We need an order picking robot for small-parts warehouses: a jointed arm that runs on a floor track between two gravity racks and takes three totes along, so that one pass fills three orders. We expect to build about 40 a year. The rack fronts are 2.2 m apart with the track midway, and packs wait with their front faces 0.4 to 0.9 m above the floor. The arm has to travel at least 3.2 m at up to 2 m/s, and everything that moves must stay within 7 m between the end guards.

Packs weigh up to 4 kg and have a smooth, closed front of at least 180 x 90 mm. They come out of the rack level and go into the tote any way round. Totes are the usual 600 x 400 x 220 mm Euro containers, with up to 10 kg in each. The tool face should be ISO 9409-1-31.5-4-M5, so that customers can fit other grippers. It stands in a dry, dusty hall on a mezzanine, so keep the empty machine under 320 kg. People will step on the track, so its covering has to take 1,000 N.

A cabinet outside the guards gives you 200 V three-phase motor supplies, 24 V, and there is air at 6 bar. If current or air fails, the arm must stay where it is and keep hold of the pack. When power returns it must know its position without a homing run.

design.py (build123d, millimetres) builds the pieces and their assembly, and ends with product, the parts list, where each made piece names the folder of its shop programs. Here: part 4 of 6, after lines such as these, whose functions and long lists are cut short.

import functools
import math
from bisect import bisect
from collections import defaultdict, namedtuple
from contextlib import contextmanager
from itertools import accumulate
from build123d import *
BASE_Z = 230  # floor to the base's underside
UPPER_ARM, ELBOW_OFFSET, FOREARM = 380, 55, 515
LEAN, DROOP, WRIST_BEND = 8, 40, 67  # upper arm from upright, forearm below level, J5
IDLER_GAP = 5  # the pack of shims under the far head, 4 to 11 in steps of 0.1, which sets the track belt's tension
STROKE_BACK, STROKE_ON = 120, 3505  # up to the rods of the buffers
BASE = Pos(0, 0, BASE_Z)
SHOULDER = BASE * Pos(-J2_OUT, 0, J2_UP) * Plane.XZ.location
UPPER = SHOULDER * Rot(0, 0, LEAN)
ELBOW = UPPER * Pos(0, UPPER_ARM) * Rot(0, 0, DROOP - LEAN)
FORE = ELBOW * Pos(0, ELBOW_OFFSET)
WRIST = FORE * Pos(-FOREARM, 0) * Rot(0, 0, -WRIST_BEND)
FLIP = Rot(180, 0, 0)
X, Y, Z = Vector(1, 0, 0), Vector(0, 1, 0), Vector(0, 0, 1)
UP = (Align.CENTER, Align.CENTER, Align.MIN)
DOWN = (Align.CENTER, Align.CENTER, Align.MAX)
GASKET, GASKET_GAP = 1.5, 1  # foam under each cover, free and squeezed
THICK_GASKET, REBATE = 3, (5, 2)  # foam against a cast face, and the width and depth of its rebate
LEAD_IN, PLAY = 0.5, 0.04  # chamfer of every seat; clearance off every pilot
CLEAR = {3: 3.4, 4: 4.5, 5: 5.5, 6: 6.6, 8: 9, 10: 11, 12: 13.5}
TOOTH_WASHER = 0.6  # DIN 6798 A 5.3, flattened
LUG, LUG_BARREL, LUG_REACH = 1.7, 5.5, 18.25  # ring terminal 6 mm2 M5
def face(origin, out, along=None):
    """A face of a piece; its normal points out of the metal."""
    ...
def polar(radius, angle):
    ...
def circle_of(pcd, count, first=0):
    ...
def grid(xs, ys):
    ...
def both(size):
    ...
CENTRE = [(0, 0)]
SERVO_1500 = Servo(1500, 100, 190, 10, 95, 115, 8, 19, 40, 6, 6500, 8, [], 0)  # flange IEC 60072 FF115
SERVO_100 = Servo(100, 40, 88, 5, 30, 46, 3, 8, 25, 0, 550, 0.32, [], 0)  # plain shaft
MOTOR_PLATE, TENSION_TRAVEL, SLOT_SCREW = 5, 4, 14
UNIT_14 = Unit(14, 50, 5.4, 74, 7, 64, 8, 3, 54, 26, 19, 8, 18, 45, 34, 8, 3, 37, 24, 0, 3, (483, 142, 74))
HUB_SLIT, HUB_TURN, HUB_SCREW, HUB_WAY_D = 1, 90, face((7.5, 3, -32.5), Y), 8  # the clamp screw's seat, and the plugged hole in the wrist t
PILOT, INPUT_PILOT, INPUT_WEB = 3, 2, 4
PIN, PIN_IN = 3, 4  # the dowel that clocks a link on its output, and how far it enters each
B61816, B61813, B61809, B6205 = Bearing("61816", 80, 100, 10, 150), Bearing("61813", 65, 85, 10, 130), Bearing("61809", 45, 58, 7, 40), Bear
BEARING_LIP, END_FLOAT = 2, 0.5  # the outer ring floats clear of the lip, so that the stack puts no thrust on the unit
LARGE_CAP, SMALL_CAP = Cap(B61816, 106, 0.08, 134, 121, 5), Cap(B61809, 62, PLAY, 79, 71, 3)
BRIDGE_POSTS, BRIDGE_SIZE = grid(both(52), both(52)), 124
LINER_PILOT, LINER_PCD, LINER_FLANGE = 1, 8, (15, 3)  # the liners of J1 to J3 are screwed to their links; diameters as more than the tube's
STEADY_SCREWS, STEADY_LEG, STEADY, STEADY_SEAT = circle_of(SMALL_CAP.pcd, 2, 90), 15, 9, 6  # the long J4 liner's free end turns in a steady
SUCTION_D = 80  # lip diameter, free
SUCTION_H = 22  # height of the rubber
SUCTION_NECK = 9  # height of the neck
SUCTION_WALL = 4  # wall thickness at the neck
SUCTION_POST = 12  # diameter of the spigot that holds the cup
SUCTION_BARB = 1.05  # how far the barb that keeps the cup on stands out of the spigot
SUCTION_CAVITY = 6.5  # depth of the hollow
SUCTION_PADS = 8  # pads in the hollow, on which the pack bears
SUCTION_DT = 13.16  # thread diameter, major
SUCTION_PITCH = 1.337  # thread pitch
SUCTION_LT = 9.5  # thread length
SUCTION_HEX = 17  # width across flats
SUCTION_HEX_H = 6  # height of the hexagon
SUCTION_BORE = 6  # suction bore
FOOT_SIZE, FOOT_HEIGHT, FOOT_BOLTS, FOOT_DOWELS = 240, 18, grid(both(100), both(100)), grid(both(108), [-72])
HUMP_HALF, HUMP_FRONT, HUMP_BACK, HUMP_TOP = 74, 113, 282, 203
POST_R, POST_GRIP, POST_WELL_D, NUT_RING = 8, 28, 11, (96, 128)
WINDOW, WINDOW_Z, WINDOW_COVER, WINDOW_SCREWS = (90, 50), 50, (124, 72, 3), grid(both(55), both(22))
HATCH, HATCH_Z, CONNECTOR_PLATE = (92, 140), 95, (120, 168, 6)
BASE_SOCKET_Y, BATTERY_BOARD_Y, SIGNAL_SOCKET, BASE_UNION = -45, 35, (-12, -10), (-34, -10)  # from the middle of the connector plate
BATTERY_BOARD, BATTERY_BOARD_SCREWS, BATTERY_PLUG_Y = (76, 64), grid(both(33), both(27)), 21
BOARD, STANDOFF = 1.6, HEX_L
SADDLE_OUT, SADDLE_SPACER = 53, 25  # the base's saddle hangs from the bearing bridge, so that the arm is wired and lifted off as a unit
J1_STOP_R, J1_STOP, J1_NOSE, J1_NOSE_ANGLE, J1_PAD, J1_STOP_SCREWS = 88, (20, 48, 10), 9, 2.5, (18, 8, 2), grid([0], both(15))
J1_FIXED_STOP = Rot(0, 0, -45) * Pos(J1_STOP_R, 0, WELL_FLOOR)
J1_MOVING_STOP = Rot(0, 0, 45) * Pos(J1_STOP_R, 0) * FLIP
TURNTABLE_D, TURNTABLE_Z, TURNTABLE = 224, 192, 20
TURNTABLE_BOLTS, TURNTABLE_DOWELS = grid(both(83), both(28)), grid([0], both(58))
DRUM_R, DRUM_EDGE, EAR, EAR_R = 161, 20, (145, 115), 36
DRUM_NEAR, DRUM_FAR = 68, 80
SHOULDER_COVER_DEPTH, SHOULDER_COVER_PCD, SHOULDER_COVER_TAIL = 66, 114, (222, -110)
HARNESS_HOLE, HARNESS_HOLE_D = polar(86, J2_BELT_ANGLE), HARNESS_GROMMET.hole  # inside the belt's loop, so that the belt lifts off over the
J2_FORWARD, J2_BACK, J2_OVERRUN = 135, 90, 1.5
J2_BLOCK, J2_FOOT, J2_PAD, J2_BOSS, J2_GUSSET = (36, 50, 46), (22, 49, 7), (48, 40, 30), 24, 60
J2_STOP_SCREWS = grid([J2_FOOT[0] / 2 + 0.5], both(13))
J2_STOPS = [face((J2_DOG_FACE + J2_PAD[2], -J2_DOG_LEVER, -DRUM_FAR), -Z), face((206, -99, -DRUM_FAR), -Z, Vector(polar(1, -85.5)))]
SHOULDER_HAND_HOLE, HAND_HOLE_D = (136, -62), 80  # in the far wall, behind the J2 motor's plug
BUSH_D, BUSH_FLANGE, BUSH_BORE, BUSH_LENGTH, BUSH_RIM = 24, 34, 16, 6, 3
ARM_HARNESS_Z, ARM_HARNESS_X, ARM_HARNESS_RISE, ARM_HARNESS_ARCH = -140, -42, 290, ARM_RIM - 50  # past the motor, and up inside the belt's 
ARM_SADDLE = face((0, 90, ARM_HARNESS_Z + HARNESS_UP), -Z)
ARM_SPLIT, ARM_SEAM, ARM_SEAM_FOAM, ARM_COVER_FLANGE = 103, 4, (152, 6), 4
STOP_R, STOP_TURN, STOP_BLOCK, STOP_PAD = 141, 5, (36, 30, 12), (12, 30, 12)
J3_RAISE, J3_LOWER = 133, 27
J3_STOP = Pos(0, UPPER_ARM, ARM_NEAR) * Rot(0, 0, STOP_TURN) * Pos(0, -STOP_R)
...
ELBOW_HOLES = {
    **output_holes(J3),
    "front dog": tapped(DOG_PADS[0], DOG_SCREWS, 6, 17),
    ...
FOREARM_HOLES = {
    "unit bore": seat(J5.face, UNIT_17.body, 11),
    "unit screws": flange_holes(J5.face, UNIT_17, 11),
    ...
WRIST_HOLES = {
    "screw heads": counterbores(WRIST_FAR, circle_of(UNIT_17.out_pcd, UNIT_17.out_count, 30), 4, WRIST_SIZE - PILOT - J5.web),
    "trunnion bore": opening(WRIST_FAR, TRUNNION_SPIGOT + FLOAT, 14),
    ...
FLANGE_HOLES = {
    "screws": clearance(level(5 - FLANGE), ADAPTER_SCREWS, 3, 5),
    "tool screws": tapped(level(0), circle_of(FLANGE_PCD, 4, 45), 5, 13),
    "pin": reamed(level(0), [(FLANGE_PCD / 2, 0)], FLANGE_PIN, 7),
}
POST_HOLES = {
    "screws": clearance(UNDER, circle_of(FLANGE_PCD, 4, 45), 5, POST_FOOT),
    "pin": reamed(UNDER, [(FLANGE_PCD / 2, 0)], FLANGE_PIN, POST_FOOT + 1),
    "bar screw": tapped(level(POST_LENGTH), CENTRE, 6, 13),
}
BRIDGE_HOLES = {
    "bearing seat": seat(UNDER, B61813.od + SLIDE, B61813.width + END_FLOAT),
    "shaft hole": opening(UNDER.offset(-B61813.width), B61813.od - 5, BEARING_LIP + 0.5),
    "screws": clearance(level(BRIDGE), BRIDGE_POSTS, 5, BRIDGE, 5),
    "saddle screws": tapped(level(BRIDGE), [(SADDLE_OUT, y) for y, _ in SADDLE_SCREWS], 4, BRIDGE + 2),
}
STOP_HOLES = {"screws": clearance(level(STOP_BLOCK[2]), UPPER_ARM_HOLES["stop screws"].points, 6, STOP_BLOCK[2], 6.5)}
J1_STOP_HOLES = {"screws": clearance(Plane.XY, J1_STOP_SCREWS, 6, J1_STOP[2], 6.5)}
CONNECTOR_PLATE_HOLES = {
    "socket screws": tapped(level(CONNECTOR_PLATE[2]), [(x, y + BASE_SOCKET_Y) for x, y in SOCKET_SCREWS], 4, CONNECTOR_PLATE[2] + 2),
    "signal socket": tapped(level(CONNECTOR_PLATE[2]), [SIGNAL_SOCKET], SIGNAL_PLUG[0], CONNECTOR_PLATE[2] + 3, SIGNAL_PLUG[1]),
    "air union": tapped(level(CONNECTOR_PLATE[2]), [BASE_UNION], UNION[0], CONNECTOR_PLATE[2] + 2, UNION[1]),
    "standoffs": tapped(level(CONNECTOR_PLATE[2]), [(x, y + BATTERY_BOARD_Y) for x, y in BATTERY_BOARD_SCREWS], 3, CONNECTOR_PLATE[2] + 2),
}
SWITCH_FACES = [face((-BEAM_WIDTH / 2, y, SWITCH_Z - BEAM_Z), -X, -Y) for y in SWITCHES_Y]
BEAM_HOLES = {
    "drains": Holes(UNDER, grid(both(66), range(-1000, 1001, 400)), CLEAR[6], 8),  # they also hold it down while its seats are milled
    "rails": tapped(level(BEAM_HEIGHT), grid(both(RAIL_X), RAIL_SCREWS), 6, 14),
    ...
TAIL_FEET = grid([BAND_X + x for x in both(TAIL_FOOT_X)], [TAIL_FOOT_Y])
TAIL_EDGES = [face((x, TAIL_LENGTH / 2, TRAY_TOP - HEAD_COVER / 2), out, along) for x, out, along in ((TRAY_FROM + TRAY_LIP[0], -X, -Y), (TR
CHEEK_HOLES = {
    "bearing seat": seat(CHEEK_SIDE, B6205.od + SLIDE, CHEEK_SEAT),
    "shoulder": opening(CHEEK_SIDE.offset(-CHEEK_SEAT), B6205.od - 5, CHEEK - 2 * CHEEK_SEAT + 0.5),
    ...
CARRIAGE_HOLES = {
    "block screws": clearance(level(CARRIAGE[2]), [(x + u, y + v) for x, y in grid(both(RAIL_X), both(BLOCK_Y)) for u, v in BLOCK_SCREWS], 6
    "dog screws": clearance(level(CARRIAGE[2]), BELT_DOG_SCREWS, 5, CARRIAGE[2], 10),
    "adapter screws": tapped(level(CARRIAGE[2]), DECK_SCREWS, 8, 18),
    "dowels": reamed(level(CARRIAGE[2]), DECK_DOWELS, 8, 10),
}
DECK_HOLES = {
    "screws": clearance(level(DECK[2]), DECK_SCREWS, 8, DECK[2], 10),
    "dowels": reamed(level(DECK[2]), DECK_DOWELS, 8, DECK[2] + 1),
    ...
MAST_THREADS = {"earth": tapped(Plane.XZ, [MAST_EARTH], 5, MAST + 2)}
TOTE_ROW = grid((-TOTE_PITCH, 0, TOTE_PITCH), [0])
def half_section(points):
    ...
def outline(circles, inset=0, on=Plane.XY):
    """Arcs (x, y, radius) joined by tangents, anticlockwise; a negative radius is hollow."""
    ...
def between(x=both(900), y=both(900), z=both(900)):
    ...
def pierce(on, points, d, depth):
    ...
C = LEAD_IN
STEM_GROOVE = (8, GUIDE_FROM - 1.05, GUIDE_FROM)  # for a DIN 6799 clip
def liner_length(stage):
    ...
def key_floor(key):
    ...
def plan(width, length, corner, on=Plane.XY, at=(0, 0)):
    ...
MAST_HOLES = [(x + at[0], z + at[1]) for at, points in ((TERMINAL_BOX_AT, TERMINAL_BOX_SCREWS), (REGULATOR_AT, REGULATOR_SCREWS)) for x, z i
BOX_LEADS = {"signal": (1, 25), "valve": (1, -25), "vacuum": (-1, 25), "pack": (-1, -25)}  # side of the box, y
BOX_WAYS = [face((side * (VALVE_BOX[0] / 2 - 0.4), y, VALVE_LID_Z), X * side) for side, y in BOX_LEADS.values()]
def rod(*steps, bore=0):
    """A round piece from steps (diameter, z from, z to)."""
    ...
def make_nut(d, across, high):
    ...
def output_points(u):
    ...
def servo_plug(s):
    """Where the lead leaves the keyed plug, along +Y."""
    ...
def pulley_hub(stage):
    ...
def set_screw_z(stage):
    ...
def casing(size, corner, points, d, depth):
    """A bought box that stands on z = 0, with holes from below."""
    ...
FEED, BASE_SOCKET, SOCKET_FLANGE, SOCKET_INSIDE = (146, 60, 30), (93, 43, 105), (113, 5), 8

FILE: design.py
def make_air_regulator():
    with BuildPart() as regulator:
        add(casing(REGULATOR, 5, REGULATOR_SCREWS, 5, 10))
        add(rod((26, REGULATOR[2], REGULATOR[2] + 12)))
    return regulator.part


VACUUM_PORTS, PORT_Z, PORT = (-8, 4), 12, 10
BLOW_OFF_OUT, BLOW_OFF_IN, VALVE_PLUG = (11, -8), (0, 68), (12, 16, 16)

def make_ejector():
    wide, long, high = EJECTOR
    with BuildPart() as ejector:
        add(casing(EJECTOR, 3, EJECTOR_SCREWS, CLEAR[3], high))
        with Locations(face((0, long / 2, PORT_Z), Y), (*BLOW_OFF_IN, high), *[face((-wide / 2, y, PORT_Z), -X) for y in VACUUM_PORTS]):
            Cylinder(5, PORT, align=UP)
        add(between(both(8), (long / 2, long / 2 + 16), (20, 30)))  # vacuum switch
    return ejector.part


def make_valve():
    wide, long, high = VALVE
    with BuildPart() as valve:
        add(casing(VALVE, 3, VALVE_SCREWS, CLEAR[3], high))
        with Locations(face((wide / 2, -10, PORT_Z), X), face((6, long / 2, high - 6), Y), (*BLOW_OFF_OUT, high)):
            Cylinder(5, PORT, align=UP)
        with Locations((2 + (VALVE_PLUG[0] - wide) / 2, BOX_LEADS["valve"][1] - VALVE_AT[1], high)):
            Box(*VALVE_PLUG, align=UP)
    return valve.part


def make_guide_bush():
    return rod((GUIDE_BUSH[0] + PLAY, GUIDE_FLANGE - GUIDE_BUSH[1], 0), (18, 0, GUIDE_FLANGE), bore=STEM_D)


def make_stem_clip():
    with BuildPart() as clip:
        add(rod((16, 0, 1), bore=STEM_GROOVE[0]))
        add(between((0, 10), both(3.3)), mode=Mode.SUBTRACT)
    return clip.part


def make_suction_fitting():
    up, down = (Align.CENTER, Align.CENTER, Align.MIN), (Align.CENTER, Align.CENTER, Align.MAX)
    with BuildPart() as fitting:
        with BuildSketch():
            RegularPolygon(SUCTION_HEX / 2, 6, major_radius=False)
        extrude(amount=-SUCTION_HEX_H)
        Cylinder(SUCTION_DT / 2, SUCTION_LT, align=up)
        chamfer(fitting.faces().sort_by(Axis.Z)[-1].edges(), SUCTION_PITCH * 0.6)
        Cylinder(SUCTION_POST / 2, SUCTION_HEX_H + SUCTION_NECK, align=down)  # the spigot in the cup's neck
        with Locations((0, 0, -SUCTION_HEX_H - 0.5 * SUCTION_NECK)):  # barb that keeps the cup on
            Cone(SUCTION_POST / 2, SUCTION_POST / 2 + SUCTION_BARB, 0.4 * SUCTION_NECK, align=down)
        Cylinder(SUCTION_BORE / 2, 100, mode=Mode.SUBTRACT)
    return fitting.part


def make_suction_cup():
    top, low, b = -SUCTION_HEX_H, -SUCTION_HEX_H - SUCTION_H, SUCTION_POST / 2
    roof, lip = low + SUCTION_CAVITY, SUCTION_WALL / 4
    with BuildPart() as cup:
        revolve(half_section([(b, top), (b + SUCTION_WALL, top), (b + SUCTION_WALL, top - SUCTION_NECK * 0.8), (SUCTION_D * 0.36 + 0.5, roof + SUCTION_WALL * 0.7),
                              (SUCTION_D / 2, low + lip), (SUCTION_D / 2, low), (SUCTION_D * 0.33, roof), (b, roof)]), Axis.Z)
        with Locations((0, 0, top - 0.5 * SUCTION_NECK)):  # snaps over the spigot's barb
            Cone(b, b + SUCTION_BARB, 0.4 * SUCTION_NECK, align=DOWN, mode=Mode.SUBTRACT)
        with Locations((0, 0, roof - SUCTION_CAVITY * 0.2)), PolarLocations(SUCTION_D * 0.25, SUCTION_PADS):
            Box(SUCTION_D * 0.14, SUCTION_D * 0.04, SUCTION_CAVITY * 0.6)
    return cup.part


def make_elbow_fitting():
    with BuildPart() as fitting:
        add(rod((5, -4, 4), (12.8, 4, FITTING_AXIS + 6.4)))
        add(make_nut(4, 8, 4))
        with Locations(face((0, 0, FITTING_AXIS), X)):
            Cylinder(6.2, FITTING_REACH, align=UP)
            Cylinder(1.25, FITTING_REACH, align=UP, mode=Mode.SUBTRACT)
        add(rod((2.6, -4, FITTING_AXIS + 2)), mode=Mode.SUBTRACT)
    return fitting.part


def make_straight_fitting():
    d, length = STRAIGHT_FITTING
    with BuildPart() as fitting:
        add(rod((ROTARY_PORT[0], -4, 0), (d - 0.5, 0, length), bore=2.6))
        add(make_nut(ROTARY_PORT[0], d, length / 2))
    return fitting.part


def make_cable_plug():  # body, contacts and coupling nut are drawn as one
    with BuildPart() as plug:
        add(rod((SENSOR_PLUG[0], 0, SENSOR_PLUG[1])))
        pierce(Plane.XY, CENTRE, SENSOR_SOCKET[0], SENSOR_SOCKET[1] + 2 * SENSOR_PITCH)
    return plug.part


def rotary_ports(ports):
    """Two air ports and the socket for the sensor's lead."""
    *air, socket = ports
    with Locations(*air):
        Cylinder(ROTARY_PORT[0] / 2, ROTARY_PORT[1], align=DOWN, mode=Mode.SUBTRACT)
    with Locations(socket):
        Cylinder(SENSOR_SOCKET[0] / 2, SENSOR_SOCKET[1], align=UP)


def make_rotary_union_housing():  # bearings, seals, air ways and slip rings inside the unit are left out
    wide, high, out = ROTARY_PAD
    pin_d, pin_end = ROTARY_PIN
    with BuildPart() as housing:
        add(rod((ROTARY_D, ROTARY_GAP, ROTARY_HEIGHT - ROTARY_HEAD[1] - ROTARY_GAP)))
        extrude(plan(wide, high, 3, Plane.XZ, (0, ROTARY_INLET_Z)), out)
        with Locations(face((0, 0, ROTARY_INLET_Z), -X)):
            Cylinder(pin_d / 2, pin_end, align=UP)
        chamfer(housing.faces().sort_by(Axis.X)[0].edges(), LEAD_IN)
        Hole(ROTARY_SHAFT / 2 + PLAY)
        rotary_ports(ROTARY_INLETS)
    return housing.part


def make_rotary_union_shaft():
    head_r, neck, spigot = ROTARY_HEAD[0] / 2, ROTARY_HEIGHT - ROTARY_HEAD[1], (FLANGE_RECESS - PLAY) / 2
    pin = FLANGE_HOLES["pin"]
    with BuildPart() as shaft:
        revolve(half_section([(0, -4), (spigot, -4, C), (spigot, 0), (ROTARY_SHAFT / 2, 0, C), (ROTARY_SHAFT / 2, neck), (head_r, neck), (head_r, ROTARY_HEIGHT),
                              (FLANGE_RECESS / 2, ROTARY_HEIGHT, C), (FLANGE_RECESS / 2, ROTARY_HEIGHT - 6), (0, ROTARY_HEIGHT - 6)]), Axis.Z)
        pierce(Plane.XY, FLANGE_HOLES["tool screws"].points, CLEAR[5], ROTARY_HEIGHT)
        for end in (Plane.XY, level(ROTARY_HEIGHT)):
            pierce(end, pin.points, pin.d, pin.depth)
        with Locations(*ROTARY_OUTLETS):  # a flat under each port
            Box(head_r, head_r, head_r, align=UP, mode=Mode.SUBTRACT)
        rotary_ports(ROTARY_OUTLETS)
    return shaft.part


def make_cable_tie(wide, high, leads):
    """Closed round a box tube and the leads that lie on its top, at these places."""
    x, y = wide / 2 - 0.1, high / 2 - 0.1
    bundle = [(-x, y, 0.1), (-x, -y, 0.1), (x, -y, 0.1), (x, y, 0.1), *[(at, high / 2 + LEAD_LIFT, LEAD_LIFT) for at in leads]]
    with BuildPart() as tie:
        extrude(outline(bundle, -TIE[1]), TIE[0] / 2, both=True)
        extrude(outline(bundle), TIE[0] / 2, both=True, mode=Mode.SUBTRACT)
        add(between(both(4), (-high / 2 - 5.6, -high / 2), both(4)))
    return tie.part


def make_tote():
    wide, long, high = TOTE
    inner_wide, inner_long = wide - 2 * TOTE_INSET, long - 2 * TOTE_INSET
    with BuildPart() as tote:
        extrude(plan(inner_wide, inner_long, 8), high)
        for z, thick in ((high - 5, 5), (high - 24, 3), (32, 4)):  # rim, the band under it, stacking ledge
            extrude(plan(wide, long, 12, level(z)), thick)
        add([between((x - 1.5, x + 1.5), both(long / 2), (34, high - 2)) for x in (*both(HAND_HOLE[0] / 2 + 5), *both(150), *both(175))])
        add([between(both(wide / 2), (y - 1.5, y + 1.5), (34, high - 2)) for y in (*both(90), *both(250), *both(275))])
        add(between(both(HAND_HOLE[0] / 2 + 5), both(long / 2), (high - 56, high - 53)))  # sills of the hand holes
        add([between((x - 15, x + 15), both(long / 2), (high - 22, high - 2)) for x in both(145)])  # hinge lands in the rim
        extrude(plan(inner_wide - 5, inner_long - 5, 6, level(7)), high, mode=Mode.SUBTRACT)
        extrude(plan(inner_wide - 30, inner_long - 30, 6), 4, mode=Mode.SUBTRACT)
        extrude(plan(*HAND_HOLE, 6, Plane.XZ, (0, high - 39)), long, both=True, mode=Mode.SUBTRACT)
    return tote.part


# ================================================================ where every copy goes, in the order of assembly
places, bodies, joins, order = defaultdict(list), defaultdict(list, frame=[]), [], []
benches = [order]


def way_of(at, along=Z):
    return (at * Pos(along)).position - at.position


def numbers(vector):
    return [round(v, 5) + 0.0 for v in vector]


def place(piece, body, at):
    places[piece].append(at)
    bodies[body].append(name := f"{piece}-{len(places[piece])}")
    return name


def put(names, way=Z, travel=300):
    benches[-1].append({"put": names, "from": numbers(way), "travel": travel} if benches[-1] else {"put": names})


def fit(piece, body, at, way=Z, travel=300, join=None):
    """Fits one copy, or several alike, coming from way in its own frame."""
    spots = at if isinstance(at, list) else [at]
    names = [place(piece, body, spot) for spot in spots]
    put(names, way_of(spots[0], way), travel)
    joins.extend([name, *join] for name in names if join)
    return names[0]


def thread_in(piece, body, at, how="threaded"):
    benches[-1].append({"put": [name := place(piece, body, at)], "in_place": how})
    return name


@contextmanager
def bench(name, way, travel=300):
    """What is built aside, and then goes in as one."""
    benches.append([])
    yield
    order.append({"group": name, "steps": benches.pop()})
    put([f"@{name}"], way, travel)


def on_points(at, points, z=0):
    return [at * Pos(x, y, z) for x, y in points]


def screws(body, at, points, z, d, length, kind="Screw"):
    fit(f"{kind} M{d}x{length}", body, on_points(at, points, z), travel=length + 130)


def screws_into(body, link, holes, grip, length, kind="Screw"):
    screws(body, link * holes.face.location, holes.points, grip, holes.d, length, kind)


def fit_bearing(bearing, at, shaft, body):
    """Pressed by its inner ring onto the shaft (body and copy); the housing, on body, slides over the outer ring."""
    rings = [place(f"Bearing {bearing.name} {ring} ring", on, at) for ring, on in (("inner", shaft[0]), ("outer", body))]
    put(rings, way_of(at), 100)
    joins.append([rings[0], shaft[1], "press"])


def fit_earth(body, link, holes):
    at = link * holes.face.location * Pos(*holes.points[0])
    fit("Tooth washer", body, at, travel=30)
    fit("Earth lug", body, at * Pos(0, 0, TOOTH_WASHER), travel=30)
    screws(body, at, CENTRE, TOOTH_WASHER + LUG, 5, 8)


def fit_servo(servo, axis, body, rotor_body, at, rotor_turn=0):
    names = [place(f"Servo {servo.watts} W {part}", body, at) for part in ("stator", "brake", "encoder")]
    names.append(place(f"Servo {servo.watts} W rotor", rotor_body, at * Rot(0, 0, rotor_turn)))
    put(names, way_of(at, -Z), 150)
    motors[axis] = Motor([names[0], names[-1]], (at * Pos(servo_plug(servo))).position, way_of(at, Y))
    return names[-1]


def fit_unit(unit, axis, parent, child, at, output, input_turn=0):
    name = f"Strain wave {unit.size}"
    parts = [place(f"{name} housing", parent, at), place(f"{name} output", child, output * Pos(0, 0, -unit.out_z)), place(f"{name} input", f"{axis} input", at * Rot(0, 0, -input_turn))]
    put(parts)
    fit("Dowel 3x8", child, output * Pos(*pin_point(unit), -PIN_IN), travel=20, join=(parts[1], "press"))
    hinge(f"{axis} input", parent, f"{axis} input", at)
    couples.append({"follows": f"{axis} input", "drive": axis, "ratio": -unit.ratio, "between": [parts[2], parts[1]], "unit": True})


def hinge(name, on, moves, at, span=None):
    joints.append({"name": name, "type": "hinge", "on": on, "moves": moves, "at": numbers(at.position), "axis": numbers(way_of(at)), **({"range": span} if span else {})})


def size_name(stage):
    return f"{stage.unit.size}{' long' * (stage is J3)}"


def pulley_name(stage):
    return f"Motor pulley {stage.servo.watts}{' small' * (stage is J2)}"


def fit_stage(stage, link, parent, next_link, child, span):
    """Unit, pulley shaft, support bearing, motor and belt of one joint."""
    unit, servo, axis = stage.unit, stage.servo, stage.name
    seat_at, top, motor_at = link * unit_face(stage).location, link * stage.face.location, link * motor_face(stage).location
    driven_turn, driver_turn = pulley_turns(stage)
    hinge(axis, parent, child, seat_at * Pos(0, 0, unit.flange), span)
    with bench(f"{axis} unit", way_of(seat_at, Z if stage.bearing else -Z)):
        fit_unit(unit, axis, parent, child, seat_at, next_link * stage.hub.location, driven_turn)
    screws(parent, seat_at if stage.bearing else top, circle_of(unit.pcd, unit.count), unit.flange, unit.screw, {6: 25, 5: 20, 3: 14}[unit.screw])
    shaft_at = seat_at * Pos(0, 0, -unit.in_z) * FLIP * Rot(0, 0, driven_turn)
    with bench(f"{axis} shaft", way_of(shaft_at)):  # the bearing is pressed on away from the unit
        shaft = fit(f"Pulley shaft {size_name(stage)}", f"{axis} input", shaft_at)
        if stage.bearing:
            fit_bearing(stage.bearing, top, (f"{axis} input", shaft), parent)
    fit(f"Screw M{unit.in_screw}x8", f"{axis} input", on_points(shaft_at, circle_of(unit.in_pcd, 6, 30), INPUT_WEB))
    if stage.bearing is B61813:
        fit("Bearing bridge", parent, top)
        screws(parent, top, BRIDGE_POSTS, BRIDGE - 5, 5, 16)
    elif stage.bearing:
        fit_cap(LARGE_CAP if stage.bearing is B61816 else SMALL_CAP, top, parent)
    with bench(f"{axis} motor", way_of(top)):
        fit(f"Motor plate {servo.watts}", parent, motor_at)
        fit_servo(servo, axis, parent, f"{axis} rotor", motor_at * Rot(0, 0, stage.turn), driver_turn - stage.turn)
        fit(f"Screw M{servo.screw}x{2 * servo.screw + 4}", parent, on_points(motor_at * FLIP, circle_of(servo.pcd, 4, 45), servo.flange))
        pulley_at = motor_at * Pos(0, 0, stage.level) * Rot(0, 0, driver_turn)
        pulley = fit(pulley_name(stage), f"{axis} rotor", pulley_at)
        fit("Set screw", f"{axis} rotor", pulley_at * face((0, pulley_hub(stage) / 2, set_screw_z(stage)), Y).location, travel=30)
    if stage is J1:
        fit("Nut ring", parent, motor_at * Pos(0, 0, MOTOR_PLATE))
        fit("Screw M5x40", parent, on_points(motor_at * FLIP, servo.slots, POST_GRIP))
    else:
        screws(parent, motor_at, servo.slots, MOTOR_PLATE, servo.slot_screw, SLOT_SCREW, "Washer screw")
    belt = thread_in(f"Belt {stage.belt} teeth", parent, top * Pos(0, 0, stage.level))
    hinge(f"{axis} rotor", parent, f"{axis} rotor", motor_at * FLIP)
    couples.append({"follows": f"{axis} rotor", "drive": f"{axis} input", "between": [pulley, shaft], "belt": belt})


def fit_cap(cap, at, body):
    fit("Large bearing cap" if cap is LARGE_CAP else "Small bearing cap", body, at)
    screws(body, at, circle_of(cap.pcd, 3), cap.bearing.width + BEARING_LIP, cap.screw, 20 if cap is LARGE_CAP else 16)


def fit_buffer(ear, tip_y):
    at = ear * Pos(0, 0, abs(tip_y - ear.position.Y) - BUFFER_STROKE - BUFFER_BUTTON[1])
    put([place(part, "frame", at) for part in ("Buffer", "Buffer rod")], way_of(ear, -Z), 400)
    fit("Buffer nut", "frame", ear, travel=250)


def bolt_to_output(stage, link, body, copy):
    at = link * stage.hub.location
    fit(f"Screw M{stage.unit.out_screw}x{ {12: 20, 10: 16, 6: 12}[stage.web]}", body, on_points(at, output_points(stage.unit), stage.web), travel=450)
    if not stage.liner:
        return
    near_end, tube, bush = at * Pos(0, 0, stage.web), f"Cable liner {size_name(stage)}", f"Liner bush {stage.unit.size}"
    far_end = near_end * Pos(0, 0, -liner_length(stage))
    if stage is J4:  # its far end slides out of the steady
        liner = fit(tube, body, far_end, travel=750, join=(copy, "glue"))
        fit(bush, body, near_end, travel=500, join=(liner, "glue"))
        return
    with bench(f"{stage.name} liner", way_of(at)):
        liner = fit(tube, body, far_end)
        for end in (near_end * Pos(0, 0, LINER_FLANGE[1]), far_end * FLIP):
            fit(bush, body, end, join=(liner, "glue"))
    fit("Screw M3x10", body, on_points(near_end, liner_points(stage), LINER_FLANGE[1]))


Motor = namedtuple("Motor", "by plug way")
joints, couples, motors = [], [], {}
DECK_AT = Pos(0, 0, BASE_Z - DECK[2])
HEADS = [BED * Rot(0, 0, turn) * Pos(0, -BEAM_LENGTH - gap) for turn, gap in ((0, 0), (180, IDLER_GAP))]
SWITCHES = [Pos(SWITCH_X, beam.position.Y + y, SWITCH_Z) for beam, y in zip(BEAMS, SWITCHES_Y)]
TOTE_TRAYS = [Pos(TOTE_X + x, TOTE_Y, FRAME_TOP + CROSS_TUBE[1]) for x, _ in TOTE_ROW]
TOTE_SENSORS = [at * Pos(0, CROSS_TUBE_Y, -CROSS_TUBE[1]) for at in TOTE_TRAYS]
MAST_FRONT = face((0, MAST_Y, 0), -Y).location
PANEL = BASE * BASE_BACK.location
VALVE_DECK = ELBOW * Pos(0, 0, ELBOW_PAD + VALVE_PLATE)
CLIPS = [FORE * Pos(x, y, FORK_HALF + FOREARM_BULGE_DEPTH) * Rot(0, 0, turn) for (x, y), turn in zip(FOREARM_CLIPS, (25, 70))]
STEMS = on_points(TOOL, CUPS)
FITTINGS = [at * face((0, 0, STEM_FROM), -Z, Vector(polar(1, angle))).location for at, angle in zip(STEMS, ROTARY_OUTLET_ANGLES)]
PACK_SENSOR_AT = TOOL * Pos(*PACK_SENSOR, BAR_Z + PACK_SENSOR_WELL[1])


def build_track():
    def into_beams(holes, *screw):
        for beam in BEAMS:
            screws_into("frame", beam, BEAM_HOLES[holes], *screw)

    for beam in BEAMS:
        fit("Beam", "frame", beam)
    for at in on_points(BED * FLIP, grid(both(SIDE_X), [0])):  # tightened with a straight edge along both shoulders
        fit("Fish plate", "frame", at)
        screws("frame", at, FISH_PLATE_SCREWS, FISH_PLATE[2], 8, 25)
    for beam, side, switch in zip(BEAMS, SWITCH_FACES, SWITCHES):
        fit("Switch bracket", "frame", beam * side.location)
        screws("frame", beam * side.location, SWITCH_SCREWS, SWITCH_BRACKET[3], 5, 10)
        fit("Proximity switch", "frame", switch)
    bars = [beam * Pos(0, y, -FOOT_BAR[2]) for beam in BEAMS for y in FOOT_BARS]
    fit("Foot bar", "frame", bars, -Z)
    into_beams("feet", FOOT_BAR[2], 25)
    feet = [Pos(x, bar.position.Y) * Rot(0, 0, 180 * (x < 0)) for bar in bars for x in both(FOOT_X)]
    fit("Levelling foot", "frame", feet, -Z)
    fit("Foot nut", "frame", [at * Pos(0, 0, BEAM_Z) for at in feet])
    for at in on_points(BED, grid(SLIDE_STRIPS_X, [0]), TROUGH_FLOOR):
        strip = fit("Slide strip", "frame", at)
        joins.extend([strip, f"Beam-{k}", "glue"] for k in (1, 2))
    for x in both(RAIL_X):
        fit("Rail", "frame", BED * Pos(x, 0, BEAM_HEIGHT))
    into_beams("rails", RAIL[1] - RAIL_SINK, 25)
    for y in (BLOCK_Y, -BLOCK_Y):
        fit("Rail block", "carriage", [Pos(x, y, BEAM_TOP) for x in both(RAIL_X)], -Y, 600)
    joints.append({"name": "track", "type": "slide", "on": "frame", "moves": "carriage", "at": [0, 0, CARRIAGE_Z], "axis": [0, 1, 0], "range": [-STROKE_BACK, STROKE_ON]})
    for k, (beam, hole) in enumerate(zip(BEAMS, BEAM_LEAD_HOLES), 1):
        fit("Beam grommet", "frame", beam * BEAM_SIDE.location * Pos(*hole), join=(f"Beam-{k}", "snap"))
    fit_earth("frame", BEAMS[0], BEAM_HOLES["earth"])
    for head, shaft_name, body, jacked in zip(HEADS, ("Drive shaft", "Idler shaft"), ("track pulley", "track idler"), (False, True)):
        axle = head * face((0, PULLEY_Y, BEAM_HEIGHT / 2), X).location
        cheeks = [head * Pos(x, 0) for x in both(SIDE_X)]
        with bench(body, way_of(head, -Y)):
            shaft = fit(shaft_name, body, axle)
            fit("Pulley key", body, axle * key_floor(TRACK_KEYS[0]).location)
            fit("Track pulley", body, axle)
            fit("Set screw", body, axle * face((0, TRACK_SEAT / 2 + 8, 59), Y).location)
            for side, cheek, way in zip((axle * FLIP, axle), cheeks, (-X, X)):
                fit_bearing(B6205, side * Pos(0, 0, TRACK_SHOULDER), (body, shaft), "frame")
                housing = fit("Head cheek", "frame", cheek, way)
                if jacked or way != X:
                    fit("Bore cap", "frame", side * Pos(0, 0, BEAM_WIDTH / 2), join=(housing, "press"))
        for cheek, inward in zip(cheeks, (X, -X)):
            if jacked:  # two jack screws stretch the belt and the shims fill the gap; the jacks are eased, and the other two screws clamp the cheek on the shims
                screws("frame", cheek * CHEEK_END.location, JACK_SCREWS, -IDLER_GAP, 8, CHEEK_LENGTH)
                fit("Head shim", "frame", cheek * face((0, 0, BEAM_HEIGHT / 2), Y, inward).location, -X, 60)
            screws("frame", cheek * CHEEK_END.location, CHEEK_SCREWS, -CHEEK_SINK, 8, 120 if jacked else 110)
        hinge(body, "frame", body, Pos(axle.position) * face((0, 0, 0), X).location)
    belt = thread_in("Track belt", "frame", BED * Pos(0, 0, BEAM_HEIGHT / 2))
    clamp_z = BELT_DOG_Z - TRACK_BELT_BACK - TRACK_BELT_LAND - CLAMP
    clamps = [place("Belt clamp", "carriage", Pos(0, y, clamp_z)) for y in CLAMPS_Y]
    order.insert(-1, {"put": clamps, "from": [0, 0, 1], "travel": 100})
    fit("Belt plate", "carriage", Pos(0, 0, BELT_DOG_Z))
    screws("carriage", Pos(0, 0, BELT_DOG_Z), BELT_SCREWS, DOG_FOOT[2], 4, 16, "Button screw")
    fit("Belt dog", "carriage", Pos(0, 0, CARRIAGE_Z - BELT_DOG))
    first_tray, *trays = [beam * Pos(0, y, BEAM_HEIGHT) for beam in BEAMS for y in both(BEAM_LENGTH / 4)]
    order.append({"put": [place("Cable tray", "frame", first_tray)], "path": [[0, 750, 0], [0, 0, 150]]})
    fit("Cable tray", "frame", trays)
    tray_screws = [at for tray in (first_tray, *trays) for at in on_points(tray, TRAY_SCREWS, TRAY_FLANGE[2])]
    under_blocks = [at for at in tray_screws if abs(abs(at.position.Y) - BLOCK_Y) < BLOCK[1] / 2]
    fit("Sunk screw M5x16", "frame", [at for at in tray_screws if at not in under_blocks])
    fit("Sunk screw M5x16", "frame", under_blocks)
    order[-1]["aside"] = {f"Rail block-{k}": [0, BLOCK[1], 0] for k in (2, 4)}  # the blocks are slid along to reach these two
    for head, tip_y in zip(HEADS, (-STROKE_BACK - CARRIAGE[1] / 2, STROKE_ON + CARRIAGE[1] / 2)):
        for x in both(SIDE_X):
            fit_buffer(head * Pos(x, 0) * CHEEK_HOLES["buffer"].face.location, tip_y)
    carriage_at = Pos(0, 0, CARRIAGE_Z)
    carriage = fit("Carriage", "carriage", carriage_at)
    screws("carriage", carriage_at, CARRIAGE_HOLES["block screws"].points, CARRIAGE[2] - 12, 6, 25)
    screws("carriage", carriage_at, BELT_DOG_SCREWS, CARRIAGE[2] - 10, 5, 70)
    fit("Dowel 8x18", "carriage", on_points(DECK_AT, DECK_DOWELS, -9), join=(carriage, "press"))
    adapter = fit("Adapter plate", "carriage", DECK_AT)
    screws("carriage", DECK_AT, DECK_SCREWS, DECK[2] - 10, 8, 30)
    fit("Dowel 8x18", "carriage", on_points(BASE, FOOT_DOWELS, -9), join=(adapter, "press"))
    fit("Switch cam", "carriage", DECK_AT * Pos(SWITCH_X, 0, -CAM[2]), -X)
    screws("carriage", DECK_AT, CAM_SCREWS, DECK[2] - 10, 5, 20)
    fit("Side tube", "carriage", on_points(BASE, grid(both(SIDE_TUBE_X), [0])))
    screws("carriage", BASE, DECK_HOLES["tube screws"].points, SIDE_TUBE[2], 8, 20)
    gear_at = HEADS[0] * Pos(SIDE_X, 0) * CHEEK_SIDE.location
    fit("Gearbox key", "track pulley", gear_at * Pos(0, 0, -BEAM_WIDTH / 2) * key_floor(TRACK_KEYS[1]).location, travel=20)
    gears = [place(f"Gearbox {part}", body, gear_at) for part, body in (("case", "frame"), ("output", "track pulley"), ("input", "track rotor"))]
    put(gears, X)
    screws("frame", gear_at, GEARBOX_SCREWS, 10, 6, 20)
    motor_at = gear_at * Pos(0, 0, GEARBOX[1]) * FLIP
    joins.append([fit_servo(SERVO_1500, "track", "frame", "track rotor", motor_at), gears[2], "clamp"])
    screws("frame", gear_at, circle_of(SERVO_1500.pcd, 4, 45), GEARBOX[1] + SERVO_1500.flange, 8, 25)
    hinge("track rotor", "frame", "track rotor", gear_at * Pos(0, 0, GEARBOX[1]))
    with bench("feed", -Y):
        fit("Head cover", "frame", HEADS[0])
        fit("Feed connector", "frame", HEADS[0] * Pos(0, FEED_SCREWS[0][1], TRAY_TOP))
        screws("frame", HEADS[0] * Pos(0, 0, TRAY_TOP - HEAD_COVER) * FLIP, from_below(FEED_SCREWS), 0, 4, 16, "Button screw")
    fit("Head cover", "frame", HEADS[1], -Y)
    tail_at = HEADS[1] * Pos(0, -CHEEK_LENGTH - HEAD_COVER) * Rot(0, 0, 180)
    fit("Tail tray", "frame", tail_at, Y)
    for head, sheets, length in zip(HEADS, (1, 2), (16, 25)):
        screws("frame", head * CHEEK_END.location, HEAD_COVER_SCREWS, sheets * HEAD_COVER, 5, length, "Button screw")
    for edge in TAIL_EDGES:
        fit("Tail lip", "frame", tail_at * edge.location)
        screws("frame", tail_at * edge.location, TAIL_LIP_SCREWS, TRAY_LIP[0], 4, 10, "Button screw")
    tail_feet = [Pos(x, tail_at.position.Y + y) * Rot(0, 0, 180 * (x < 0)) for x, y in TAIL_FEET]
    fit("Levelling foot", "frame", tail_feet, -Z)
    # these nuts come in from the side, under the tray
    order.append({"put": [place("Foot nut", "frame", at * Pos(0, 0, BEAM_Z)) for at in tail_feet], "path": [[0, 0, 30], [250, 0, 0]]})
    couples.extend([
        {"follows": "track pulley", "drive": "track", "ratio": -360 / (TRACK_TEETH * TRACK_PITCH), "between": ["Track pulley-1", clamps[0]], "belt": belt},
        {"follows": "track idler", "drive": "track pulley", "between": ["Track pulley-2", "Track pulley-1"], "belt": belt},
        {"follows": "track rotor", "drive": "track pulley", "ratio": GEARBOX_RATIO, "between": [gears[2], gears[1]], "unit": True}])


def fit_j1_stop(at):
    block = fit("J1 stop", "shoulder", at)
    screws("shoulder", at, J1_STOP_SCREWS, -J1_STOP_HOLES["screws"].sink, 6, 12)
    for side in both(1):
        flank = Pos(-J1_STOP_R, 0) * Rot(0, 0, side * J1_NOSE_ANGLE) * face((J1_STOP_R, 0, J1_NOSE - J1_PAD[1] / 2), Y * side).location
        fit("J1 pad", "shoulder", at * flank, -Y * side, join=(block, "glue"))


def fit_j2_stop(at):
    block = fit("J2 stop", "shoulder", at)
    screws("shoulder", at, J2_STOP_SCREWS, J2_BLOCK[2], 10, 70)
    fit("J2 pad", "shoulder", at * face((0, 0, J2_BLOCK[2] - J2_PAD[1] / 2), -X).location, travel=50, join=(block, "glue"))

def build_base():
    fit("Base", "carriage", BASE)
    table_at = BASE * Pos(0, 0, TURNTABLE_Z)
    fit_stage(J1, BASE, "carriage", table_at, "shoulder", [90 - 170, 90 + 170])
    fit("J1 stop pin", "carriage", BASE * J1_FIXED_STOP, join=("Base-1", "glue"))  # medium retaining compound keeps it from rattling
    bridge_at = BASE * J1.face.location * Pos(0, 0, BRIDGE)
    fit("Saddle spacer", "carriage", on_points(bridge_at, BRIDGE_HOLES["saddle screws"].points))
    fit("Harness saddle", "carriage", bridge_at * Pos(SADDLE_OUT, 0, SADDLE_SPACER) * Rot(0, 0, 90))
    screws("carriage", bridge_at, BRIDGE_HOLES["saddle screws"].points, SADDLE_SPACER + 4, 4, 40)
    fit("Lid gasket", "carriage", BASE * Pos(0, 0, HUMP_TOP), join=("Base-1", "glue"))
    fit("Motor lid", "carriage", BASE * Pos(0, 0, HUMP_TOP))
    screws_into("carriage", BASE, BASE_HOLES["lid screws"], ARM_COVER_FLANGE, 12, "Button screw")
    with bench("turntable", Z):
        table = fit("Turntable", "shoulder", table_at)
        fit_j1_stop(table_at * J1_MOVING_STOP)
        fit("Dowel 8x18", "shoulder", on_points(table_at, TURNTABLE_DOWELS, TURNTABLE - 9), join=(table, "press"))
    bolt_to_output(J1, table_at, "shoulder", table)
    shoulder = fit("Shoulder", "shoulder", SHOULDER, Y)
    fit("Screw M8x25", "shoulder", on_points(table_at * FLIP, TURNTABLE_BOLTS, -9))
    for side in (Pos(*EAR, DRUM_NEAR), Pos(*EAR, -DRUM_FAR) * FLIP):
        bush = fit("Lifting bush", "shoulder", SHOULDER * side, join=(shoulder, "press"))
        fit("Ear plug", "shoulder", SHOULDER * side * Pos(0, 0, BUSH_RIM) * FLIP, -Z, 20, join=(bush, "press"))  # keeps dust out; it is pulled for lifting
    for on in J2_STOPS:
        fit_j2_stop(SHOULDER * on.location)


def fit_board(name, body, at, points):
    fit("Standoff", body, on_points(at, points))
    fit(name, body, at * Pos(0, 0, STANDOFF))
    screws(body, at, points, STANDOFF + BOARD, 3, 6)


def build_upper_arm():
    fit_stage(J2, SHOULDER, "shoulder", UPPER, "upper arm", [LEAN - J2_FORWARD, LEAN + J2_BACK])
    with bench("upper arm", Y):
        arm = fit("Upper arm", "upper arm", UPPER)
        block = fit("Stop block", "upper arm", UPPER * J3_STOP)
        screws_into("upper arm", UPPER, UPPER_ARM_HOLES["stop screws"], STOP_BLOCK[2] - STOP_HOLES["screws"].sink, 16)
        fit("Stop pad", "upper arm", on_points(UPPER * J3_STOP, grid(both((STOP_BLOCK[0] + STOP_PAD[0]) / 2), [0])), join=(block, "glue"))
    bolt_to_output(J2, UPPER, "upper arm", arm)
    fit("Harness saddle", "upper arm", UPPER * ARM_SADDLE.location)
    screws_into("upper arm", UPPER, UPPER_ARM_HOLES["saddle screws"], 4, 12)
    fit("Arm grommet", "upper arm", UPPER * ARM_BACK.location * Pos(0, ARM_HARNESS_RISE), join=(arm, "snap"))
    fit_stage(J3, UPPER, "upper arm", ELBOW, "elbow", [-J3_RAISE, J3_LOWER])
    with bench("elbow", -Y):
        elbow = fit("Elbow", "elbow", ELBOW)
        fit("Stop dog", "elbow", ELBOW * Pos(0, 0, DOG_Z - DOG), -Z)
        for pad in DOG_PADS:
            screws("elbow", ELBOW * pad.location, DOG_SCREWS, DOG, 6, 20, "Button screw")
    bolt_to_output(J3, ELBOW, "elbow", elbow)


def build_forearm():
    fit_stage(J4, ELBOW, "elbow", FORE, "forearm", [-160, 160])
    neck_at, hub_at = ELBOW * unit_face(J4).location, FORE * J4.hub.location
    neck = fit("Neck ring", "elbow", neck_at)
    screws_into("elbow", ELBOW, ELBOW_HOLES["neck screws"], NECK_LENGTH - 13, 30)
    fit("Shaft seal", "elbow", neck_at * Pos(0, 0, NECK_LENGTH - SEAL[2]), join=(neck, "press"))
    with bench("forearm", way_of(hub_at), 60):
        forearm = fit("Forearm", "forearm", FORE)
        hub = fit("Forearm hub", "forearm", hub_at, -Z)
        fit("Screw M5x40", "forearm", on_points(FORE * FOREARM_BACK.location, FOREARM_HOLES["hub screws"].points, HUB_FRONT - HUB_REAR - 40))
    bolt_to_output(J4, FORE, "forearm", hub)
    steady_at = ELBOW * J4.face.location * Pos(0, 0, B61809.width + BEARING_LIP)
    fit("Liner steady", "elbow", steady_at)
    screws("elbow", steady_at, STEADY_SCREWS, STEADY_LEG + STEADY, 3, 30)
    fit("Hole plug", "forearm", FORE * face((FORK_ROOT - 1, 0, 0), X).location, -Z, join=(forearm, "press"))
    housing = fit("Wrist housing", "wrist", WRIST, -X)
    fit_stage(J5, FORE, "forearm", WRIST, "wrist", [-120 - WRIST_BEND, 120 - WRIST_BEND])
    bolt_to_output(J5, WRIST, "wrist", housing)
    trunnion = fit("Trunnion", "wrist", WRIST * WRIST_FAR.location)
    screws_into("wrist", WRIST, WRIST_HOLES["trunnion screws"], TRUNNION - 6, 20)
    fit_bearing(B61809, FORE * J5_SUPPORT.location, ("wrist", trunnion), "forearm")
    fit_cap(SMALL_CAP, FORE * J5_SUPPORT.location, "forearm")


def build_wrist():
    seat_at = WRIST * J6_SEAT.location
    output_at = seat_at * Pos(0, 0, UNIT_14.out_z)
    hinge("J6", "wrist", "flange", seat_at * Pos(0, 0, UNIT_14.flange), [-360, 360])
    with bench("J6 unit", way_of(seat_at)):
        fit_unit(UNIT_14, "J6", "wrist", "flange", seat_at, output_at, HUB_TURN)
    screws_into("wrist", WRIST, WRIST_HOLES["unit screws"], UNIT_14.flange, 14)
    rotor = fit_servo(SERVO_100, "J6", "wrist", "J6 input", WRIST * J6_MOTOR.location * FLIP)
    fit("Screw M3x10", "wrist", on_points(WRIST * J6_MOTOR.location, WRIST_HOLES["motor screws"].points, SERVO_100.flange), travel=120)
    screws("J6 input", seat_at * Rot(0, 0, -HUB_TURN) * HUB_SCREW.location, CENTRE, 0, 3, 10)
    joins.append([rotor, "Strain wave 14 input-1", "clamp"])
    fit("Wrist plug", "wrist", WRIST * WRIST_HOLES["clamp way"].face.location * FLIP, -Z, 20, join=("Wrist housing-1", "press"))
    fit("Wrist cap", "wrist", WRIST * WRIST_REAR.location, travel=100)
    screws_into("wrist", WRIST, WRIST_HOLES["cap screws"], 4, 10)
    fit("Flange adapter", "flange", output_at)
    screws("flange", output_at, output_points(UNIT_14), ADAPTER - 3.3, 3, 10)
    fit("Tool flange", "flange", TOOL)
    screws("flange", TOOL, ADAPTER_SCREWS, 5 - FLANGE, 3, 10)


def close_covers():
    """The harness is drawn in from the base as each link goes on. Its plugs take their crimped contacts afterwards, and are
    reached through the motor hatch, the hand holes and the forearm's window, which are shut now."""
    near = SHOULDER * SHOULDER_NEAR.location
    fit("Harness grommet", "shoulder", near * Pos(*HARNESS_HOLE), join=("Shoulder-1", "snap"))
    fit("Hand hole plug", "shoulder", SHOULDER * Pos(*SHOULDER_HAND_HOLE, -DRUM_FAR), -Z, 20, join=("Shoulder-1", "press"))
    fit("Harness connector", "elbow", ELBOW * J4.face.location * Pos(HARNESS_PLUG_Y - ELBOW_OFFSET, 0))
    screws_into("elbow", ELBOW, ELBOW_HOLES["connector screws"], HARNESS_PLUG[1], 10)
    fit("Air union", "elbow", on_points(ELBOW * J4.face.location, ELBOW_HOLES["air union"].points))
    fit("Blind grommet", "elbow", ELBOW * Pos(*SPARE_WAY, ELBOW_ROWS[-1][4]), join=("Elbow-1", "press"))
    fit("Hatch gasket", "carriage", PANEL * Pos(0, 0, -REBATE[1]), join=("Base-1", "glue"))
    with bench("connector plate", Y):
        fit("Connector plate", "carriage", PANEL)
        fit("Base connector", "carriage", PANEL * Pos(0, BASE_SOCKET_Y, CONNECTOR_PLATE[2]))
        screws_into("carriage", PANEL, CONNECTOR_PLATE_HOLES["socket screws"], SOCKET_FLANGE[1], 10)
        fit("Signal connector", "carriage", PANEL * Pos(*SIGNAL_SOCKET, CONNECTOR_PLATE[2]))
        fit("Air union", "carriage", PANEL * Pos(*BASE_UNION, CONNECTOR_PLATE[2]))
        fit_board("Battery board", "carriage", PANEL * Pos(0, BATTERY_BOARD_Y) * FLIP, BATTERY_BOARD_SCREWS)
    screws_into("carriage", BASE, BASE_HOLES["connector plate screws"], CONNECTOR_PLATE[2], 12, "Button screw")
    fit_earth("carriage", BASE, BASE_HOLES["earth"])
    fit("Window gasket", "carriage", BASE * BASE_FRONT.offset(-REBATE[1]).location, join=("Base-1", "glue"))
    fit("Window cover", "carriage", BASE * BASE_FRONT.location)
    screws_into("carriage", BASE, BASE_HOLES["window screws"], WINDOW_COVER[2], 12, "Button screw")
    fit("Shoulder gasket", "shoulder", near, join=("Shoulder-1", "glue"))
    fit("Shoulder cover", "shoulder", near)
    fit("Screw M4x12", "shoulder", on_points(near, circle_of(SHOULDER_COVER_PCD, 3, 30), B61816.width + BEARING_LIP + 4) + on_points(near, [SHOULDER_COVER_TAIL], 4))
    fit("Arm gasket", "upper arm", UPPER * ARM_BACK.location, join=("Upper arm-1", "glue"))
    cover = fit("Arm belt cover", "upper arm", UPPER * ARM_BACK.location)
    fit("Seam gasket", "upper arm", UPPER * ARM_BACK.location * Pos(0, ARM_SPLIT, GASKET_GAP), join=(cover, "glue"))
    fit("Arm hub cover", "upper arm", UPPER * ARM_BACK.location)
    screws_into("upper arm", UPPER, UPPER_ARM_HOLES["cover screws"], ARM_COVER_FLANGE, 12, "Button screw")
    fit("Elbow gasket", "elbow", ELBOW * J4.face.location, join=("Elbow-1", "glue"))
    cover = fit("Elbow cover", "elbow", ELBOW, X)
    fit("Screw M4x12", "elbow", on_points(ELBOW * J4.face.location, ELBOW_HOLES["cover screws"].points, 4))
    fit("Hose grommet", "elbow", on_points(ELBOW, GROMMETS, GROMMET_Z), join=(cover, "snap"))
    for side in (FORK_NEAR, FORK_FAR):
        fit("Forearm gasket", "forearm", FORE * side.location, join=("Forearm-1", "glue"))
        fit("Forearm cover", "forearm", FORE * side.location)
        screws("forearm", FORE * side.location, FOREARM_SCREWS, 4, 4, 12)
    fit("Hose clip", "forearm", CLIPS)
    screws("forearm", FORE * FORK_NEAR.location, FOREARM_CLIPS, FOREARM_BULGE_DEPTH + CLIP[2], 4, 55)
    screws("forearm", FORE * FORK_FAR.location, FOREARM_CLIPS, FOREARM_BULGE_DEPTH, 4, 45)


def build_tooling():
    fit("Valve plate", "elbow", ELBOW * VALVE_PAD.location)
    screws_into("elbow", ELBOW, ELBOW_HOLES["valve plate screws"], VALVE_PLATE, 16, "Button screw")
    box_at = VALVE_DECK * Pos(VALVE_BOX_X, 0)
    fit_board("Tool board", "elbow", box_at, TOOL_BOARD_SCREWS)
    fit("Valve box", "elbow", box_at)
    for wall in BOX_WAYS:
        put([place("Box grommet", "elbow", box_at * wall.location)], way_of(box_at), 20)
    fit("Valve lid", "elbow", box_at)
    screws("elbow", box_at, VALVE_BOX_SCREWS, VALVE_LID_Z + 4, 3, 45)
    for name, size, spot, points, length in (("Ejector", EJECTOR, EJECTOR_AT, EJECTOR_SCREWS, 35), ("Valve", VALVE, VALVE_AT, VALVE_SCREWS, 30)):
        fit(name, "elbow", VALVE_DECK * Pos(*spot))
        screws("elbow", VALVE_DECK * Pos(*spot), points, size[2], 3, length)
    post_at, dowel = TOOL * Pos(0, 0, ROTARY_HEIGHT), Pos(FLANGE_PCD / 2, 0, -5)
    with bench("rotary union", way_of(TOOL)):
        put([shaft := place("Rotary union shaft", "flange", TOOL), place("Rotary union housing", "wrist", TOOL)])
        fit("Dowel 5x12", "flange", TOOL * dowel, -Z, join=(shaft, "press"))
        for body, ports in (("wrist", ROTARY_INLETS), ("flange", ROTARY_OUTLETS)):
            for piece, port in zip(("Straight fitting", "Straight fitting", "Cable plug"), ports):
                fit(piece, body, TOOL * port, travel=30)
    fit("Torque arm", "wrist", WRIST * TORQUE_ARM_SEAT.location, travel=30)
    screws_into("wrist", WRIST, WRIST_HOLES["torque arm screws"], TORQUE_ARM, 10, "Button screw")
    with bench("gripper post", way_of(TOOL)):
        post = fit("Gripper post", "flange", post_at)
        fit("Dowel 5x12", "flange", post_at * dowel, -Z, join=(post, "press"))
    screws("flange", post_at, POST_HOLES["screws"].points, POST_FOOT, 5, 70)
    with bench("cup bar", way_of(TOOL)):
        bar = fit("Cup bar", "flange", TOOL * Pos(0, 0, BAR_Z))
        fit("Light sensor", "flange", PACK_SENSOR_AT, -Z)
        for k, (at, fitting) in enumerate(zip(STEMS, FITTINGS), 1):
            sleeve = fit("Guide sleeve", "flange", at, -Z, join=(bar, "press"))
            for end in (Pos(0, 0, GUIDE_FROM + GUIDE_FLANGE) * FLIP, Pos(0, 0, GUIDE_TO - GUIDE_FLANGE)):
                fit("Guide bush", "flange", at * end, join=(sleeve, "press"))
            fit("Cup spring", "flange", at * Pos(0, 0, STEM_COLLAR - SPRING_FITTED))
            stem = fit("Cup stem", f"cup {k}", at)
            fit("Stem clip", f"cup {k}", at * Pos(0, 0, GUIDE_FROM - 1) * Rot(0, 0, 90), -X, 30, join=(stem, "snap"))
            put([place(part, f"cup {k}", at * Pos(0, 0, STEM_TO) * FLIP) for part in ("Suction fitting", "Suction cup")], way_of(at))
            fit("Elbow fitting", f"cup {k}", fitting)
            # The round stem could also turn in its bush, as far as its hose lets it
            joints.append({"name": f"cup {k}", "type": "slide", "on": "flange", "moves": f"cup {k}", "at": numbers((at * Pos(0, 0, BAR_Z)).position), "axis": numbers(way_of(at, -Z)), "range": [0, STEM_TRAVEL]})
    screws("flange", TOOL, CENTRE, BAR_Z + BAR, 6, 20)


def build_tote_frame():
    fit("Cross tube", "carriage", [Pos(TOTE_X, TOTE_Y + y, FRAME_TOP) for y in both(CROSS_TUBE_Y)])
    bolts = grid(both(SIDE_TUBE_X), [TOTE_Y + y for y in both(CROSS_TUBE_Y)])
    screws("carriage", Pos(0, 0, FRAME_TOP), bolts, CROSS_TUBE[2], 6, 16)
    fit("Mast", "carriage", Pos(0, MAST_Y))
    mast_bolts = grid(both(SIDE_TUBE_X), [MAST_Y + MAST_HOLES_Y])
    screws("carriage", Pos(0, 0, FRAME_TOP), mast_bolts, MAST, 6, 20)
    fit("Lock nut M6", "carriage", on_points(BASE * FLIP, from_below(bolts + mast_bolts), SIDE_TUBE[2] - SIDE_TUBE[1]), travel=50)
    clamp_at = Pos(BAND_X, MAST_Y + BAND_CLAMP_Y, MAST_TOP)
    fit("Chain end", "carriage", on_points(clamp_at, [(x, 0) for x, y in BAND_CLAMP_SCREWS if y > 0]))
    with bench("band clamp", Z):
        clamp = fit("Band clamp", "carriage", clamp_at * Pos(0, 0, CHAIN_END[2]))
        fit("Band pad", "carriage", clamp_at * Pos(0, 0, CHAIN_END[2]) * FLIP, join=(clamp, "glue"))
    screws("carriage", clamp_at, BAND_CLAMP_SCREWS, CHAIN_END[2] + BAND_CLAMP[2], 6, 45)
    fit("Lock nut M6", "carriage", on_points(clamp_at * FLIP, BAND_CLAMP_SCREWS, MAST), travel=20)
    fit("Terminal box", "carriage", MAST_FRONT * Pos(*TERMINAL_BOX_AT), X)
    fit("Air regulator", "carriage", MAST_FRONT * Pos(*REGULATOR_AT), X)
    screws("carriage", MAST_FRONT * FLIP, from_below(MAST_HOLES), MAST, 5, 12, "Button screw")
    fit_earth("carriage", Pos(0, MAST_Y), MAST_THREADS["earth"])
    fit("Tote tray", "carriage", TOTE_TRAYS)
    fit("Button screw M5x12", "carriage", [spot for at in TOTE_TRAYS for spot in on_points(at, TOTE_TRAY_SCREWS, TOTE_TRAY[3])])
    fit("Lock nut M5", "carriage", [spot for at in TOTE_TRAYS for spot in on_points(at * FLIP, TOTE_TRAY_SCREWS, CROSS_TUBE[2])], travel=50)
    fit("Light sensor", "carriage", TOTE_SENSORS, -Z, 40)
    fit("Sensor nut", "carriage", [at * Pos(0, 0, CROSS_TUBE[2]) for at in TOTE_SENSORS], travel=40)
    for y in SIDE_TIES:
        joins.append([thread_in("Side tie", "carriage", BASE * face((SIDE_TUBE_X, y, SIDE_TUBE[1] / 2), -Y).location, "tied"), "Side tube-2", "tie"])
    for x in CROSS_TIES:
        joins.append([thread_in("Cross tie", "carriage", face((TOTE_X + x, TOTE_Y + CROSS_TUBE_Y, FRAME_TOP + CROSS_TUBE[1] / 2), -X, Z).location, "tied"), "Cross tube-2", "tie"])
    for k, at in enumerate(TOTE_TRAYS, 1):
        fit("Tote", "carriage", at * Pos(0, 0, TOTE_TRAY[3]), join=(f"Tote tray-{k}", "rests"))


build_track()
with bench("base", Z, 700):
    build_base()
for bolts in (FOOT_BOLTS[:2], FOOT_BOLTS[2:]):  # in from the side, under the shoulder
    order.append({"put": [place("Screw M12x40", "carriage", at) for at in on_points(BASE, bolts, FOOT_HEIGHT - 2)], "path": [[0, 0, 100], [4 * bolts[0][0], 0, 0]]})
build_upper_arm()
build_forearm()
build_wrist()
close_covers()
build_tooling()
build_tote_frame()


# ================================================================ cables and hoses
LINKS = {"frame": Pos(), "carriage": Pos(), "shoulder": SHOULDER, "upper arm": UPPER, "elbow": ELBOW, "forearm": FORE, "wrist": WRIST, "flange": TOOL}


def via(body, *points, at=None):
    return [(body, ((at or LINKS[body]) * Pos(*point)).position) for point in points]


def cable(d, corners, finish="black rubber", bend=None):
    """A lead along corners (body, point), each corner rounded."""
    ways = [(b - a).normalized() for (_, a), (_, b) in zip(corners, corners[1:])]
    through = [(*corners[0], ways[0])]
    for (body, point), before, after in zip(corners[1:], ways, ways[1:]):
        back = (bend or 3.2 * d) * math.tan(math.radians(before.get_angle(after)) / 2)
        for spot, way in ((point - before * back, before), (point + after * back, after)):
            if (spot - through[-1][1]).dot(way + through[-1][2]) > 3:
                through.append((body, spot, way))
    if (corners[-1][1] - through[-1][1]).dot(ways[-1]) < 1.5:
        through.pop()
    return {"d": d, "finish": finish, "through": [[body, numbers(point), numbers(way)] for body, point, way in through + [(*corners[-1], ways[-1])]]}


def beside(spine, offset):
    """The corners of a lead that keeps its place in a bundle."""
    ways = [(b - a).normalized() for (_, a), (_, b) in zip(spine, spine[1:])]
    corners = []
    for (body, point), before, after in zip(spine, ways[:1] + ways, ways + ways[-1:]):
        mitre = (before + after).normalized()
        corners.append((body, point + offset - before * (offset.dot(mitre) / before.dot(mitre))))
        offset -= mitre * (2 * offset.dot(mitre))
    return corners


def to_motor(axis, body, lead):
    return [(body, motors[axis].plug + motors[axis].way * lead), (body, motors[axis].plug)]
